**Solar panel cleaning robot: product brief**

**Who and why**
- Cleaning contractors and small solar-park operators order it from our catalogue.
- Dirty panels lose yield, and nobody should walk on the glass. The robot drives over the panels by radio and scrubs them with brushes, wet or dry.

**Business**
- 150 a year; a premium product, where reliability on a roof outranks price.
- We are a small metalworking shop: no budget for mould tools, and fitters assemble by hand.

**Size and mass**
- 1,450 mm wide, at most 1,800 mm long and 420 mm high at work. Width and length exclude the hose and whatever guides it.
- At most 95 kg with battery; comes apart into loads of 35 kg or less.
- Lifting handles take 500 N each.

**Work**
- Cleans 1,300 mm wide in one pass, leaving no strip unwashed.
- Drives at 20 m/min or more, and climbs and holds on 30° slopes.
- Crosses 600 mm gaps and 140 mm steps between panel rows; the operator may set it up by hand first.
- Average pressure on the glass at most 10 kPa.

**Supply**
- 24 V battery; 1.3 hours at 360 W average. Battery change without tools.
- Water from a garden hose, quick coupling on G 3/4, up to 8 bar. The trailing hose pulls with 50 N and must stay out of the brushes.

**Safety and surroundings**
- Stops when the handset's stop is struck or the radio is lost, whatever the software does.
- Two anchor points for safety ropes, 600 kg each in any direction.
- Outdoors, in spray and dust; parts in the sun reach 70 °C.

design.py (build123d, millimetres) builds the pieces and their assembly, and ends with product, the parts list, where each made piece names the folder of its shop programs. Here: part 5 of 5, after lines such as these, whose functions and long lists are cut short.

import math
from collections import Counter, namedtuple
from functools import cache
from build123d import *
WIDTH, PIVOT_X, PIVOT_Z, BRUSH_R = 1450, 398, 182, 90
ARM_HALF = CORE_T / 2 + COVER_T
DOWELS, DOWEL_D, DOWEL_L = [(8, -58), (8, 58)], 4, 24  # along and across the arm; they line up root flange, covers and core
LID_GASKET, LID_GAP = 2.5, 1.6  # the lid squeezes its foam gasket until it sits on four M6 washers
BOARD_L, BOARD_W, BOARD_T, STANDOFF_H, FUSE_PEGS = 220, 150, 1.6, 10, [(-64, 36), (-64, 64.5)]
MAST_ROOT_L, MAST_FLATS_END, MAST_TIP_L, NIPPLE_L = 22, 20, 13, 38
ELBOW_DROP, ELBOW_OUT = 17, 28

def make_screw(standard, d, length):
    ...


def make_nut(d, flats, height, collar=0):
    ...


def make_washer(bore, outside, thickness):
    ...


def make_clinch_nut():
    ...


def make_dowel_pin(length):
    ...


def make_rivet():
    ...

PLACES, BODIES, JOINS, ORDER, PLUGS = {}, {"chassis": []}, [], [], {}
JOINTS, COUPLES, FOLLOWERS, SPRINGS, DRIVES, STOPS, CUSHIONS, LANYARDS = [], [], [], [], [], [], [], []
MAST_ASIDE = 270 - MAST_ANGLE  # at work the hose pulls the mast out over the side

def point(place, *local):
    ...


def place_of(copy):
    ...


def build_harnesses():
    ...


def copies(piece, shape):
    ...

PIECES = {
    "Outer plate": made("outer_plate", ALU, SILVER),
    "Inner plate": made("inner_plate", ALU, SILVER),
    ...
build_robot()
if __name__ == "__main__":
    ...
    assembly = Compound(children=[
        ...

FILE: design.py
        *copies("Cap screw M4x8", make_screw("ISO4762", 4, 8)),  # Cap screw M4x8
        *copies("Cap screw M4x20", make_screw("ISO4762", 4, 20)),  # Cap screw M4x20
        *copies("Cap screw M4x45", make_screw("ISO4762", 4, 45)),  # Cap screw M4x45
        *copies("Cap screw M5x45", make_screw("ISO4762", 5, 45)),  # Cap screw M5x45
        *copies("Cap screw M6x25", make_screw("ISO4762", 6, 25)),  # Cap screw M6x25
        *copies("Cap screw M6x35", make_screw("ISO4762", 6, 35)),  # Cap screw M6x35
        *copies("Cap screw M6x40", make_screw("ISO4762", 6, 40)),  # Cap screw M6x40
        *copies("Button screw M3x8", make_screw("ISO7380", 3, 8)),  # Button screw M3x8
        *copies("Button screw M4x8", make_screw("ISO7380", 4, 8)),  # Button screw M4x8
        *copies("Button screw M4x10", make_screw("ISO7380", 4, 10)),  # Button screw M4x10
        *copies("Button screw M4x12", make_screw("ISO7380", 4, 12)),  # Button screw M4x12
        *copies("Button screw M5x12", make_screw("ISO7380", 5, 12)),  # Button screw M5x12
        *copies("Button screw M5x16", make_screw("ISO7380", 5, 16)),  # Button screw M5x16
        *copies("Button screw M6x12", make_screw("ISO7380", 6, 12)),  # Button screw M6x12
        *copies("Button screw M6x16", make_screw("ISO7380", 6, 16)),  # Button screw M6x16
        *copies("Button screw M8x20", make_screw("ISO7380", 8, 20)),  # Button screw M8x20
        *copies("Button screw M12x20", make_screw("ISO7380", 12, 20)),  # Button screw M12x20
        *copies("Sunk screw M4x12", make_screw("ISO10642", 4, 12)),  # Sunk screw M4x12
        *copies("Sunk screw M4x30", make_screw("ISO10642", 4, 30)),  # Sunk screw M4x30
        *copies("Sunk screw M5x16", make_screw("ISO10642", 5, 16)),  # Sunk screw M5x16
        *copies("Sunk screw M5x20", make_screw("ISO10642", 5, 20)),  # Sunk screw M5x20
        *copies("Sunk screw M5x40", make_screw("ISO10642", 5, 40)),  # Sunk screw M5x40
        *copies("Sunk screw M6x12", make_screw("ISO10642", 6, 12)),  # Sunk screw M6x12
        *copies("Set screw M4x8", make_screw("ISO4026", 4, 8)),  # Set screw M4x8

        *copies("Set screw M6x10", make_screw("ISO4026", 6, 10)),  # Set screw M6x10
        *copies("Hex bolt M5x45", make_screw("ISO4017", 5, 45)),  # Hex bolt M5x45
        *copies("Hex bolt M8x20", make_screw("ISO4017", 8, 20)),  # Hex bolt M8x20
        *copies("Hex bolt M10x25", make_screw("ISO4017", 10, 25)),  # Hex bolt M10x25
        *copies("Lock nut M5", make_nut(5, 8, 4.7, 1.5)),  # Lock nut M5
        *copies("Thin nut M12", make_nut(12, 18, 6)),  # Thin nut M12
        *copies("Thin nut M24", make_nut(24, 36, 12)),  # Thin nut M24
        *copies("Washer M6", make_washer(6.4, 12, LID_GAP)),  # Washer M6
        *copies("Clinch nut M6", make_clinch_nut()),  # Clinch nut M6
        *copies("Washer M8", make_washer(8.4, 16, 1.6)),  # Washer M8
        *copies("Washer M10", make_washer(10.5, 20, 2)),  # Washer M10
        *copies("Standoff", make_washer(3, 4.2, STANDOFF_H)),  # Standoff
        *copies("Dowel pin 4x18", make_dowel_pin(2 * ARM_HALF)),  # Dowel pin 4x18
        *copies("Dowel pin 4x24", make_dowel_pin(DOWEL_L)),  # Dowel pin 4x24
        *copies("Rivet", make_rivet()),  # Rivet
    ])

    product = {
        "name": "Tracked solar panel cleaning robot, 1450 mm",
        "yearly": 150,
        "pieces": PIECES,
        "bodies": BODIES,
        "joins": JOINS,
        "joints": JOINTS,
        "stops": STOPS,
        "couples": COUPLES,
        "followers": FOLLOWERS,
        "springs": SPRINGS,
        "drives": DRIVES,
        # The drive wheels don't touch the glass: they run in the belts, whose tread goes round with them
        "rolls": {"along": [1, 0, 0], "wheels": [["near track drive", "Drive wheel-1"], ["far track drive", "Drive wheel-2"]]},
        "bends": CUSHIONS,
        # Rails: BAT, 24 V from the battery, behind its own 50 A fuse: 15 A at work, 28 A when steering on 30 degrees, 41 A with every drive at its rating.
        #   Each pole has two 4 mm2 cores in the battery lead (61 A), two contacts in socket 7 (80 A), and J1 and J16 (60 A). The bridges allow 84 A for a second,
        #   within the battery's 100 A; the controller then holds their sum to 42 A.
        #   VM1 and VM2, 24 V 19 A, each behind a 30 A fuse and a 30 A contactor, feed the bridges of one track and one brush. Before a contactor closes, the controller
        #   charges its rail for half a second through a resistor and a 0.1 A resettable fuse, and gives up if the rail stays low.
        #   VSW, 24 V 2.5 A behind a 5 A fuse and the power button (J6), feeds the 5 V 1 A converter, AUX (2 A fuse) and the stop circuit's LOOP (2 A fuse).
        # Stop circuit: two channels, each through a contact of the receiver (J15) and one of the stop button (J7, stop lead), and neither through the controller.
        #   One feeds COIL, for contactors and precharge; the other feeds SAFE, for brakes and valve, and keeps the gate drivers awake. The motors can feed neither.
        #   The receiver opens both when the handset's mushroom is struck or the radio is lost for half a second. A watchdog chip resets a controller that hangs.
        # Track motors, 7.5 A on a 30 degree slope, 10 A rated: a bridge each behind a 15 A fuse, J2 and J5, sockets 5 and 6, track leads. These also carry
        #   their brakes (SAFE and a low-side switch) and their Hall encoders (5 V behind a resettable fuse; filtered and clamped inputs, J13 and J14).
        # Brush motors, 9 A rated, with a thermal cut-out: a bridge each behind a 15 A fuse, J3 and J4 (30 A), sockets 1 and 4 (40 A), brush leads (17.6 A).
        #   J17 and J18 feed the spare sockets 2 and 3 from the same bridges.
        # Each bridge limits itself to 21 A; the controller shuts it off after a second there, or after ten seconds over 12 A: a jam blows no fuse.
        # Water valve: SAFE and a low-side switch, J9, socket 8, valve lead. Fan: AUX, J8, fan lead. Accessory outlet: AUX, J10, socket 9.
        # Radio receiver: 5 V and the controller's serial input, J11; aerial lead, to the box's far wall.
        "cables": LANYARDS,
        "harnesses": build_harnesses(),
        "order": ORDER,
        "carries": [{"on": ["Mast tip-1"], "newtons": 50}],  # the trailing hose, full of water
        "show": [{"move": {"roll": 600, "front brush": 1440, "rear brush": 1440, "mast": MAST_ASIDE - 20}, "seconds": 2, "steady": True},
                 {"move": {"roll": 900, "front arm": 30, "front brush": 2160, "rear brush": 2160, "mast": MAST_ASIDE - 10}, "seconds": 1, "steady": True},
                 {"move": {"roll": 1200, "front arm": 0, "rear arm": 30, "front brush": 2880, "rear brush": 2880, "mast": MAST_ASIDE}, "seconds": 1, "steady": True},
                 {"move": {"roll": 0, "rear arm": 0, "front brush": 5040, "rear brush": 5040, "mast": MAST_ASIDE + 50}, "seconds": 3, "steady": True}],
        "spec": {"size": [None, WIDTH, 380], "grams": 105000,
                 "volts": 24, "watts": 360, "run_hours": 1.3, "mates": [["Mast tip-1", "G3/4"]],
                 "loads": [{"in": "Mast tube-1", "bar": 8}, {"in": "Spray pipe-1", "bar": 8}, {"on": "Handle-3", "newtons": 500, "way": [0, 0, 1]}],
                 "flows": [{"of": "water", "bar": 8, "bore": 6, "in": point(place_of("Hose nipple-1"), 0, 0, NIPPLE_L - 2), "out": point(place_of("Hose elbow-1"), 0, ELBOW_OUT - 2, -ELBOW_DROP)}]},
    }
